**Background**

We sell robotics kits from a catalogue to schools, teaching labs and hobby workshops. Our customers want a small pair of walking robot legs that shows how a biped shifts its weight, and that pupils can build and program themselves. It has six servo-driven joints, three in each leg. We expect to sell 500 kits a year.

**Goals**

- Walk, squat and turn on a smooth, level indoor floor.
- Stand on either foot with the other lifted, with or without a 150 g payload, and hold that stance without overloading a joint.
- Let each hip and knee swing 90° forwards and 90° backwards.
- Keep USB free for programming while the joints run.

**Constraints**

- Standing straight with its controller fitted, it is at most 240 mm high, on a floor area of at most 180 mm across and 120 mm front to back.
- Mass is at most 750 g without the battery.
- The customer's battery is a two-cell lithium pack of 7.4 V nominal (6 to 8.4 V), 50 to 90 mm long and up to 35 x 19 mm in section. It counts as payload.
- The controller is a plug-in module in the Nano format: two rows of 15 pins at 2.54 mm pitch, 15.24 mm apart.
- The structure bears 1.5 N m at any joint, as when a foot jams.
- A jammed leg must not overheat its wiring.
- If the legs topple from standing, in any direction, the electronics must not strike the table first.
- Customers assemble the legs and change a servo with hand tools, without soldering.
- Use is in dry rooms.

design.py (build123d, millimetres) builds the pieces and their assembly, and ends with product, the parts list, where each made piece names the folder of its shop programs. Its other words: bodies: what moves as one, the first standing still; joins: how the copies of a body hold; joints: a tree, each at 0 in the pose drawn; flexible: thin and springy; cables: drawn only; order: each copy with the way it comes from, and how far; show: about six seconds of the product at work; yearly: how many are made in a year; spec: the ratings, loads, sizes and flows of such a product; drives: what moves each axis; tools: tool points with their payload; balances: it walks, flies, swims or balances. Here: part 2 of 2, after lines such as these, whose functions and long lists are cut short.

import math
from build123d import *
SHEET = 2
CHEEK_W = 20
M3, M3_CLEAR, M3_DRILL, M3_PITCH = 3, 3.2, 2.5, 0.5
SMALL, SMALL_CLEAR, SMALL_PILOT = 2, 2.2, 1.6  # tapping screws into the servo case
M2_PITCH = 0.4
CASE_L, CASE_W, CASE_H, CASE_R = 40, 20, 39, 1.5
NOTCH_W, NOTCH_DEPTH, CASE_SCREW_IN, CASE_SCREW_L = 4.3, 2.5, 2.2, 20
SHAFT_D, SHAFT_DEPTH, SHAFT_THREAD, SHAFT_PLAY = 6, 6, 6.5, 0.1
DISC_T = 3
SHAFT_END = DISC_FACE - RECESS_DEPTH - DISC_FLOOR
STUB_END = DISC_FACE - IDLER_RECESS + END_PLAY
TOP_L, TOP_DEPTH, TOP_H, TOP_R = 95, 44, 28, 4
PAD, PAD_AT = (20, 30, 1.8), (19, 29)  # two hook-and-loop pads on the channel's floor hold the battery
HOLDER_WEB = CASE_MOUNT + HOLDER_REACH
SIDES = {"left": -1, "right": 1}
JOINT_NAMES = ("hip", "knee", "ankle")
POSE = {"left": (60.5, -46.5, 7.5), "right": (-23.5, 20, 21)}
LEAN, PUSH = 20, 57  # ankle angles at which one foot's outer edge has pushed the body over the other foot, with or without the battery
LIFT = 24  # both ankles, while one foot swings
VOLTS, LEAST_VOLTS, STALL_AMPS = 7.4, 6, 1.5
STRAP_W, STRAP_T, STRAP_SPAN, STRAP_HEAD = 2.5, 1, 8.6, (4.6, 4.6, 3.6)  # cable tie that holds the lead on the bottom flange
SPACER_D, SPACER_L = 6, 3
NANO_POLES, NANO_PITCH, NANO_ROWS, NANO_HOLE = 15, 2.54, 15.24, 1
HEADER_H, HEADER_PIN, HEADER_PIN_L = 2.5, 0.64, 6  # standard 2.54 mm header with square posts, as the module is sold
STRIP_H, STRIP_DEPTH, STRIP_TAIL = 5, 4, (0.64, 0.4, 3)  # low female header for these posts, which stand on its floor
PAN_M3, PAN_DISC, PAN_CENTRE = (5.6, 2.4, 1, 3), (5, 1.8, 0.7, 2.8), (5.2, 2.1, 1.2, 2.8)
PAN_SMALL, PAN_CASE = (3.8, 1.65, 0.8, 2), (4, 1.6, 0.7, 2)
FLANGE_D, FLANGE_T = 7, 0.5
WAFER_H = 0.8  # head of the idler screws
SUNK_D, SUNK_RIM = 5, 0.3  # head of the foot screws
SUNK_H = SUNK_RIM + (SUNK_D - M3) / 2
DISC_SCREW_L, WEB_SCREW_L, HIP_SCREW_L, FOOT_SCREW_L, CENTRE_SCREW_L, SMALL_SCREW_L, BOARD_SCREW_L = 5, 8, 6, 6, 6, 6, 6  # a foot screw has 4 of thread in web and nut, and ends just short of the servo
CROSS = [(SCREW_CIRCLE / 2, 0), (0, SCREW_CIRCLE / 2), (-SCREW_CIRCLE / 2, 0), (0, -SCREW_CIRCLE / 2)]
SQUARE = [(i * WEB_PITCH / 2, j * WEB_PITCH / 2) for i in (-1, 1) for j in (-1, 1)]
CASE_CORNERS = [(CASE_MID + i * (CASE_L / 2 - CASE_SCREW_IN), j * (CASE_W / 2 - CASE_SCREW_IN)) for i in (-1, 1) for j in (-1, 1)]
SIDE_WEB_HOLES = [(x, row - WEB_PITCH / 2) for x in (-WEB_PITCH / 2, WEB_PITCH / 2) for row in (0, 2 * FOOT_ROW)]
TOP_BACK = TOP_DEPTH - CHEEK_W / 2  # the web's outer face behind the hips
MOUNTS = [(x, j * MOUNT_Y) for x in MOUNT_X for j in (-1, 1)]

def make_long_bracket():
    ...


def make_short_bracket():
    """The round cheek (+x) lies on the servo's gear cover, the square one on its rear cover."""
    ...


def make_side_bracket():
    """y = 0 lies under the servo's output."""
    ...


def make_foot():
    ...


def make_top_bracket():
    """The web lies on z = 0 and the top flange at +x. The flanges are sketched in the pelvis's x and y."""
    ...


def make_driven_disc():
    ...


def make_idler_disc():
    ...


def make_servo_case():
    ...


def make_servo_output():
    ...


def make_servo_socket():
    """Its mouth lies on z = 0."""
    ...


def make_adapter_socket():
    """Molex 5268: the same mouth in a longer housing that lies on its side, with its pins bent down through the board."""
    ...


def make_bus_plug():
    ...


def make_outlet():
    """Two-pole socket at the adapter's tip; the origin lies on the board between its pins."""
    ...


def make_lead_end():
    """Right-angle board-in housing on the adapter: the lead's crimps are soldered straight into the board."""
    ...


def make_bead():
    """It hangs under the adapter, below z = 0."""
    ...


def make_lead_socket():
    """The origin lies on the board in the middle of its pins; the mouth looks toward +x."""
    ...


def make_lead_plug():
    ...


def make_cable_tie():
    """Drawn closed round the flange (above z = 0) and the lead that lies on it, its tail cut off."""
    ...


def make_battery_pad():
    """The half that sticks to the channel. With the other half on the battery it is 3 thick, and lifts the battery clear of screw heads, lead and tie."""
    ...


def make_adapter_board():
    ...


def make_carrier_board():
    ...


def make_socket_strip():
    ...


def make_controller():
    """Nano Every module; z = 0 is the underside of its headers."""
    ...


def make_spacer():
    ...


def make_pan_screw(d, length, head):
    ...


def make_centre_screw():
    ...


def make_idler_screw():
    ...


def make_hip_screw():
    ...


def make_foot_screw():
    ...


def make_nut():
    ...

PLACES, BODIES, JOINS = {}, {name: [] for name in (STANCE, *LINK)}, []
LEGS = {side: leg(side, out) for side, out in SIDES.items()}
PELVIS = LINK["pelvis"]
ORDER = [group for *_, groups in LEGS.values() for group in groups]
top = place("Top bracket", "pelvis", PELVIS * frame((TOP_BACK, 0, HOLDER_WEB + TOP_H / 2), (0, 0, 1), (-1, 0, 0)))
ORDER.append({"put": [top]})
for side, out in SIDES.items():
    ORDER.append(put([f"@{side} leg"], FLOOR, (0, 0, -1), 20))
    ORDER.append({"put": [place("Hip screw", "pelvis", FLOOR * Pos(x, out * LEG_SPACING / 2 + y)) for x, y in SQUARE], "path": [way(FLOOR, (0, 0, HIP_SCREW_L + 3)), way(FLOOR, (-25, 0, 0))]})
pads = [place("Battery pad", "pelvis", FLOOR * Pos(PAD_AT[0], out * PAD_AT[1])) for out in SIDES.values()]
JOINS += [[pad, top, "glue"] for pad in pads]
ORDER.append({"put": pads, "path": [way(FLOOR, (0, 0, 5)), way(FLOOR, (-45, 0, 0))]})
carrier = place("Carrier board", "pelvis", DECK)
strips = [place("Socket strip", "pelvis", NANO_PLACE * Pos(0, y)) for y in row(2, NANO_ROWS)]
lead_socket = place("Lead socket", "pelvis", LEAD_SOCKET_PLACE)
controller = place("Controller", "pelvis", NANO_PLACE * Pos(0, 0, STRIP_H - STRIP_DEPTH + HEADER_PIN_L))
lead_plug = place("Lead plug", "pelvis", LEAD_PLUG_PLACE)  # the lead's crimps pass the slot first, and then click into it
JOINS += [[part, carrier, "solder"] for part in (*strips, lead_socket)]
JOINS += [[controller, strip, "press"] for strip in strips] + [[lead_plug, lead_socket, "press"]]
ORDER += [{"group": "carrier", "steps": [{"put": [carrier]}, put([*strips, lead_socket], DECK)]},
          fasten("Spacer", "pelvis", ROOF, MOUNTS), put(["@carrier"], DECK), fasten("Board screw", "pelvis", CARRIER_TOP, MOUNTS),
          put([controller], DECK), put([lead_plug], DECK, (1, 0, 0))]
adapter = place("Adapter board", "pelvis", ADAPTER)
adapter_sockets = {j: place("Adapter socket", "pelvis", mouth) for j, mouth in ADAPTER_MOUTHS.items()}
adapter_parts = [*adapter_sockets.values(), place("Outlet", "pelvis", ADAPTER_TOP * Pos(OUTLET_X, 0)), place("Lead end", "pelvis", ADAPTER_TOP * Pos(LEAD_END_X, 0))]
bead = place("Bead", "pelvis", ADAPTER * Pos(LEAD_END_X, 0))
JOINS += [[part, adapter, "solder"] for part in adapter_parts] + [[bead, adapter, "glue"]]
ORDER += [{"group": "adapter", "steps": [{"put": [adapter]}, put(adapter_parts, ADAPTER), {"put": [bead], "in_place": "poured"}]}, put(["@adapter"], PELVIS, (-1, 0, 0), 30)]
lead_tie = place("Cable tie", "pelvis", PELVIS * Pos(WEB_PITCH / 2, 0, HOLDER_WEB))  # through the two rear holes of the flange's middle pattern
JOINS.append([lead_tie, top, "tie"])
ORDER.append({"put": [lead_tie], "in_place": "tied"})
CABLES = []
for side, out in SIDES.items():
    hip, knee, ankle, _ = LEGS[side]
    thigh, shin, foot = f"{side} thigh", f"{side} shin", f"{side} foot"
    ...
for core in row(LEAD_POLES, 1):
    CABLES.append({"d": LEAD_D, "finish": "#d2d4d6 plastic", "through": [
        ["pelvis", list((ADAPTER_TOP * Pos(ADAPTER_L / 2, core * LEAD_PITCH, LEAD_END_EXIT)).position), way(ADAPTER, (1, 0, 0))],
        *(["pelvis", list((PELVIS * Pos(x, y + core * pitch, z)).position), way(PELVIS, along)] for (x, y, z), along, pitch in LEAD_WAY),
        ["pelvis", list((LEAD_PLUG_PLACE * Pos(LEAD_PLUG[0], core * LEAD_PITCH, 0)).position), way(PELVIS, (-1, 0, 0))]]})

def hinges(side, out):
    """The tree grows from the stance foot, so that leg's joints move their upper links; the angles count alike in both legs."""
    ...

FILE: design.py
def stride(left, right, seconds):
    return {"move": {f"{side} {name}": angle - drawn for side, angles in zip(SIDES, (left, right)) for name, angle, drawn in zip(JOINT_NAMES, angles, POSE[side])}, "seconds": seconds}


def thread(male, at, depth, d=M3, pitch=M3_PITCH):
    return {"male": male, "d": d, "pitch": pitch, "from": list(at), "to": [at[0], at[1], at[2] - depth]}


STALL = 1.5  # N m
SERVO = f"serial bus servo SCS15 type, double shaft, metal gears 275:1, 6 to 8.4 V, {STALL_AMPS} A, {STALL} N m"
BRACKET = {"material": "aluminium 5052-H32", "finish": "#d2d4d6 anodised aluminium"}
DISC = {"material": "aluminium 6061-T6", "finish": "aluminium", "threads": [thread(False, (x, y, 0), DISC_T) for x, y in CROSS]}
HOUSING = {"material": "PA6", "finish": "white plastic"}

if __name__ == "__main__":
    def copies(name, piece):
        return [at * piece for at in PLACES[name]]

    assembly = Compound(children=[
        *copies("Top bracket", make_top_bracket()),  # Top bracket
        *copies("Long bracket", make_long_bracket()),  # Long bracket
        *copies("Short bracket", make_short_bracket()),  # Short bracket
        *copies("Side bracket", make_side_bracket()),  # Side bracket
        *copies("Foot", make_foot()),  # Foot
        *copies("Driven disc", make_driven_disc()),  # Driven disc
        *copies("Idler disc", make_idler_disc()),  # Idler disc
        *copies("Servo case", make_servo_case()),  # Servo case
        *copies("Servo output", make_servo_output()),  # Servo output
        *copies("Servo socket", make_servo_socket()),  # Servo socket
        *copies("Case screw", make_pan_screw(SMALL, CASE_SCREW_L, PAN_CASE)),  # Case screw
        *copies("Disc screw", make_pan_screw(M3, DISC_SCREW_L, PAN_DISC)),  # Disc screw
        *copies("Centre screw", make_centre_screw()),  # Centre screw
        *copies("Idler screw", make_idler_screw()),  # Idler screw
        *copies("Holder screw", make_pan_screw(SMALL, SMALL_SCREW_L, PAN_SMALL)),  # Holder screw
        *copies("Web screw", make_pan_screw(M3, WEB_SCREW_L, PAN_M3)),  # Web screw
        *copies("Hip screw", make_hip_screw()),  # Hip screw
        *copies("Foot screw", make_foot_screw()),  # Foot screw
        *copies("Nut", make_nut()),  # Nut
        *copies("Bus plug", make_bus_plug()),  # Bus plug
        *copies("Adapter board", make_adapter_board()),  # Adapter board
        *copies("Adapter socket", make_adapter_socket()),  # Adapter socket
        *copies("Outlet", make_outlet()),  # Outlet
        *copies("Lead end", make_lead_end()),  # Lead end
        *copies("Bead", make_bead()),  # Bead
        *copies("Carrier board", make_carrier_board()),  # Carrier board
        *copies("Spacer", make_spacer()),  # Spacer
        *copies("Board screw", make_pan_screw(M3, BOARD_SCREW_L, PAN_M3)),  # Board screw
        *copies("Socket strip", make_socket_strip()),  # Socket strip
        *copies("Controller", make_controller()),  # Controller
        *copies("Lead socket", make_lead_socket()),  # Lead socket
        *copies("Lead plug", make_lead_plug()),  # Lead plug
        *copies("Cable tie", make_cable_tie()),  # Cable tie
        *copies("Battery pad", make_battery_pad()),  # Battery pad
    ])

product = {
    "name": "Six-servo biped legs",
    "yearly": 500,
    "pieces": {
        "Top bracket": {"folder": "top_bracket", **BRACKET,
                        "threads": [{**thread(False, (TOP_H / 2, y, TOP_BACK - x), SHEET), "to": [TOP_H / 2 - SHEET, y, TOP_BACK - x]} for x, y in MOUNTS]},
        "Long bracket": {"folder": "long_bracket", **BRACKET},
        "Short bracket": {"folder": "short_bracket", **BRACKET, "threads": [thread(False, (x, y, SHEET), SHEET) for x, y in SQUARE]},
        "Side bracket": {"folder": "side_bracket", **BRACKET, "threads": [thread(False, (x, y, SHEET), SHEET) for x, y in SIDE_WEB_HOLES]},
        "Foot": {"folder": "foot", **BRACKET},
        "Driven disc": {"folder": "driven_disc", **DISC},
        "Idler disc": {"folder": "idler_disc", **DISC},
        "Adapter board": {"folder": "adapter_board", "material": "FR4", "finish": "#14532d plastic"},
        "Carrier board": {"folder": "carrier_board", "material": "FR4", "finish": "#14532d plastic"},
        "Servo case": {"bought": SERVO, "material": "PA6-GF30", "finish": "black plastic", "grams": 51,
                       "threads": [thread(False, (0, 0, -STUB_END), -CENTRE_SCREW_L - 1), *(thread(False, (x, y, CASE_H / 2 - NOTCH_DEPTH), CASE_SCREW_L + 1, SMALL, M2_PITCH) for x, y in CASE_CORNERS)]},
        "Servo output": {"bought": SERVO, "material": "steel", "finish": "steel", "grams": 2, "threads": [thread(False, (0, 0, SHAFT_END), SHAFT_THREAD)]},
        "Servo socket": {"bought": SERVO, **HOUSING, "grams": 0.3},
        "Case screw": {"bought": f"ISO7045 M2x{CASE_SCREW_L}", "finish": "blackened steel"},
        "Disc screw": {"bought": f"small pan head screw M3x{DISC_SCREW_L}, cross recess", "material": "steel", "finish": "nickel", "grams": 0.45, "threads": [thread(True, (0, 0, 0), DISC_SCREW_L)]},
        "Centre screw": {"bought": f"washer-head screw M3x{CENTRE_SCREW_L}, cross recess", "material": "steel", "finish": "blackened steel", "grams": 0.7, "threads": [thread(True, (0, 0, 0), CENTRE_SCREW_L)]},
        "Idler screw": {"bought": f"wafer-head screw M3x{CENTRE_SCREW_L}, head {FLANGE_D} x {WAFER_H}, cross recess", "material": "steel", "finish": "blackened steel", "grams": 0.5,
                        "threads": [thread(True, (0, 0, 0), CENTRE_SCREW_L)]},
        "Holder screw": {"bought": f"TAPPING 2x{SMALL_SCREW_L}", "finish": "nickel"},
        "Web screw": {"bought": f"ISO7045 M3x{WEB_SCREW_L}", "finish": "nickel"},
        "Hip screw": {"bought": f"ISO7380 M3x{HIP_SCREW_L}", "finish": "nickel"},
        "Foot screw": {"bought": f"small-head countersunk screw M3x{FOOT_SCREW_L}, head {SUNK_D}, cross recess", "material": "steel", "finish": "nickel", "grams": 0.4,
                       "threads": [thread(True, (0, 0, -SUNK_H), FOOT_SCREW_L - SUNK_H)]},
        "Nut": {"bought": "ISO4032 M3", "finish": "nickel"},
        "Bus plug": {"bought": "plug Molex 5264, 3 poles, 3 A, crimped on its cable", **HOUSING, "grams": 0.3},
        "Adapter socket": {"bought": "board socket Molex 5268, 3 poles, 3 A, right angle", **HOUSING, "grams": 0.4},
        "Outlet": {"bought": "board socket JST PH, 2 poles, 2 A, right angle", "material": "PA6", "finish": "#e0d0a0 plastic", "grams": 0.2},
        "Lead end": {"bought": "board-in connector, 6 poles, 2.5 mm pitch, 5 A a contact, right angle", **HOUSING, "grams": 0.5},
        "Bead": {"bought": "epoxy potting resin, 0.1 ml", "material": "epoxy", "finish": "clear", "grams": 0.1},
        "Spacer": {"bought": f"round spacer M3 x {SPACER_L}, bore {M3_CLEAR}, outside {SPACER_D}, nylon", **HOUSING, "grams": 0.1},
        "Board screw": {"bought": f"ISO7045 M3x{BOARD_SCREW_L}", "finish": "nickel"},
        "Socket strip": {"bought": f"female header, {NANO_POLES} poles at {NANO_PITCH} mm, {STRIP_H} mm high, for {HEADER_PIN} mm square posts", "material": "PBT-GF30", "finish": "black plastic", "grams": 1},
        "Controller": {"bought": "Arduino Nano Every module, 5 V, 16 MHz, with headers", "material": "FR4", "finish": "#17558f plastic", "grams": 6},
        "Lead socket": {"bought": "board socket Molex Nano-Fit 105313, 6 poles, 6.5 A a contact, right angle", "material": "PA6", "finish": "black plastic", "grams": 1},
        "Lead plug": {"bought": "plug Molex Nano-Fit 105307, 6 poles, 6.5 A a contact, crimped on its cable", "material": "PA6", "finish": "black plastic", "grams": 0.9},
        "Cable tie": {"bought": f"cable tie {STRAP_W} x 100, nylon", **HOUSING, "grams": 0.1, "flexible": True},
        "Battery pad": {"bought": f"self-adhesive hook-and-loop pad {PAD[0]} x {PAD[1]}, 8 N/cm2 in shear", "material": "PA6", "finish": "#d2d4d6 plastic", "grams": 0.4},
    },
    "bodies": BODIES,
    "joins": JOINS,  # every screw that goes into metal is also set with medium threadlocker, which is not listed
    "joints": [hinge for side, out in reversed(SIDES.items()) for hinge in hinges(side, out)],
    # Rated at a third of stall; the speed is that without load. With its payload the robot asks 0.3 N m of the stance ankle, and 0.4 as it starts to lean.
    # Each servo also stores an overload cut-off: half of stall for 2 s.
    # The ranges are limits stored in the servos: there are no stops. The controller keeps hip plus knee within 150 degrees, where a foot at any roll is still clear of the channel and the carrier.
    "drives": [{"joint": joint.name, "by": joint.unit, "rated": STALL / 3, "peak": STALL, "speed": 375, "brake": False} for *joints, _ in LEGS.values() for joint in joints],
    "tools": [{"on": top, "at": list((PELVIS * Pos(CHEEK_W / 2, 0, HOLDER_WEB + TOP_H / 2)).position), "payload_kg": 0.15}],  # the user's battery, 50 to 90 long and up to 35 x 19, sticks on the two pads
    "balances": True,
    "cables": CABLES,
    "order": ORDER,
    "show": [stride((30, -30, PUSH), (-30, 30, LEAN), 0.9), stride((30, -30, 0), (-30, 30, 0), 0.5),  # the left foot lands ahead and takes its weight
             stride((30, -30, PUSH), (-30, 30, LEAN), 0.5), stride((25, -25, LIFT), (-10, 10, LIFT), 0.4),  # it pushes off again
             stride((0, 0, PUSH), (0, 0, LEAN), 0.4), stride((0, 0, 0), (0, 0, 0), 0.5),  # feet together
             stride((75, -60, 0), (75, -60, 0), 0.8), stride((0, 0, 0), (0, 0, 0), 0.7),  # squat and rise
             stride((0, 0, PUSH), (0, 0, LEAN), 0.5), stride(POSE["left"], POSE["right"], 0.9)],  # lean over the right foot and swing through
    "spec": {"grams": 648, "volts": VOLTS,
             "loads": [{"joint": f"right {name}", "newton_metres": STALL} for name in JOINT_NAMES]},
}
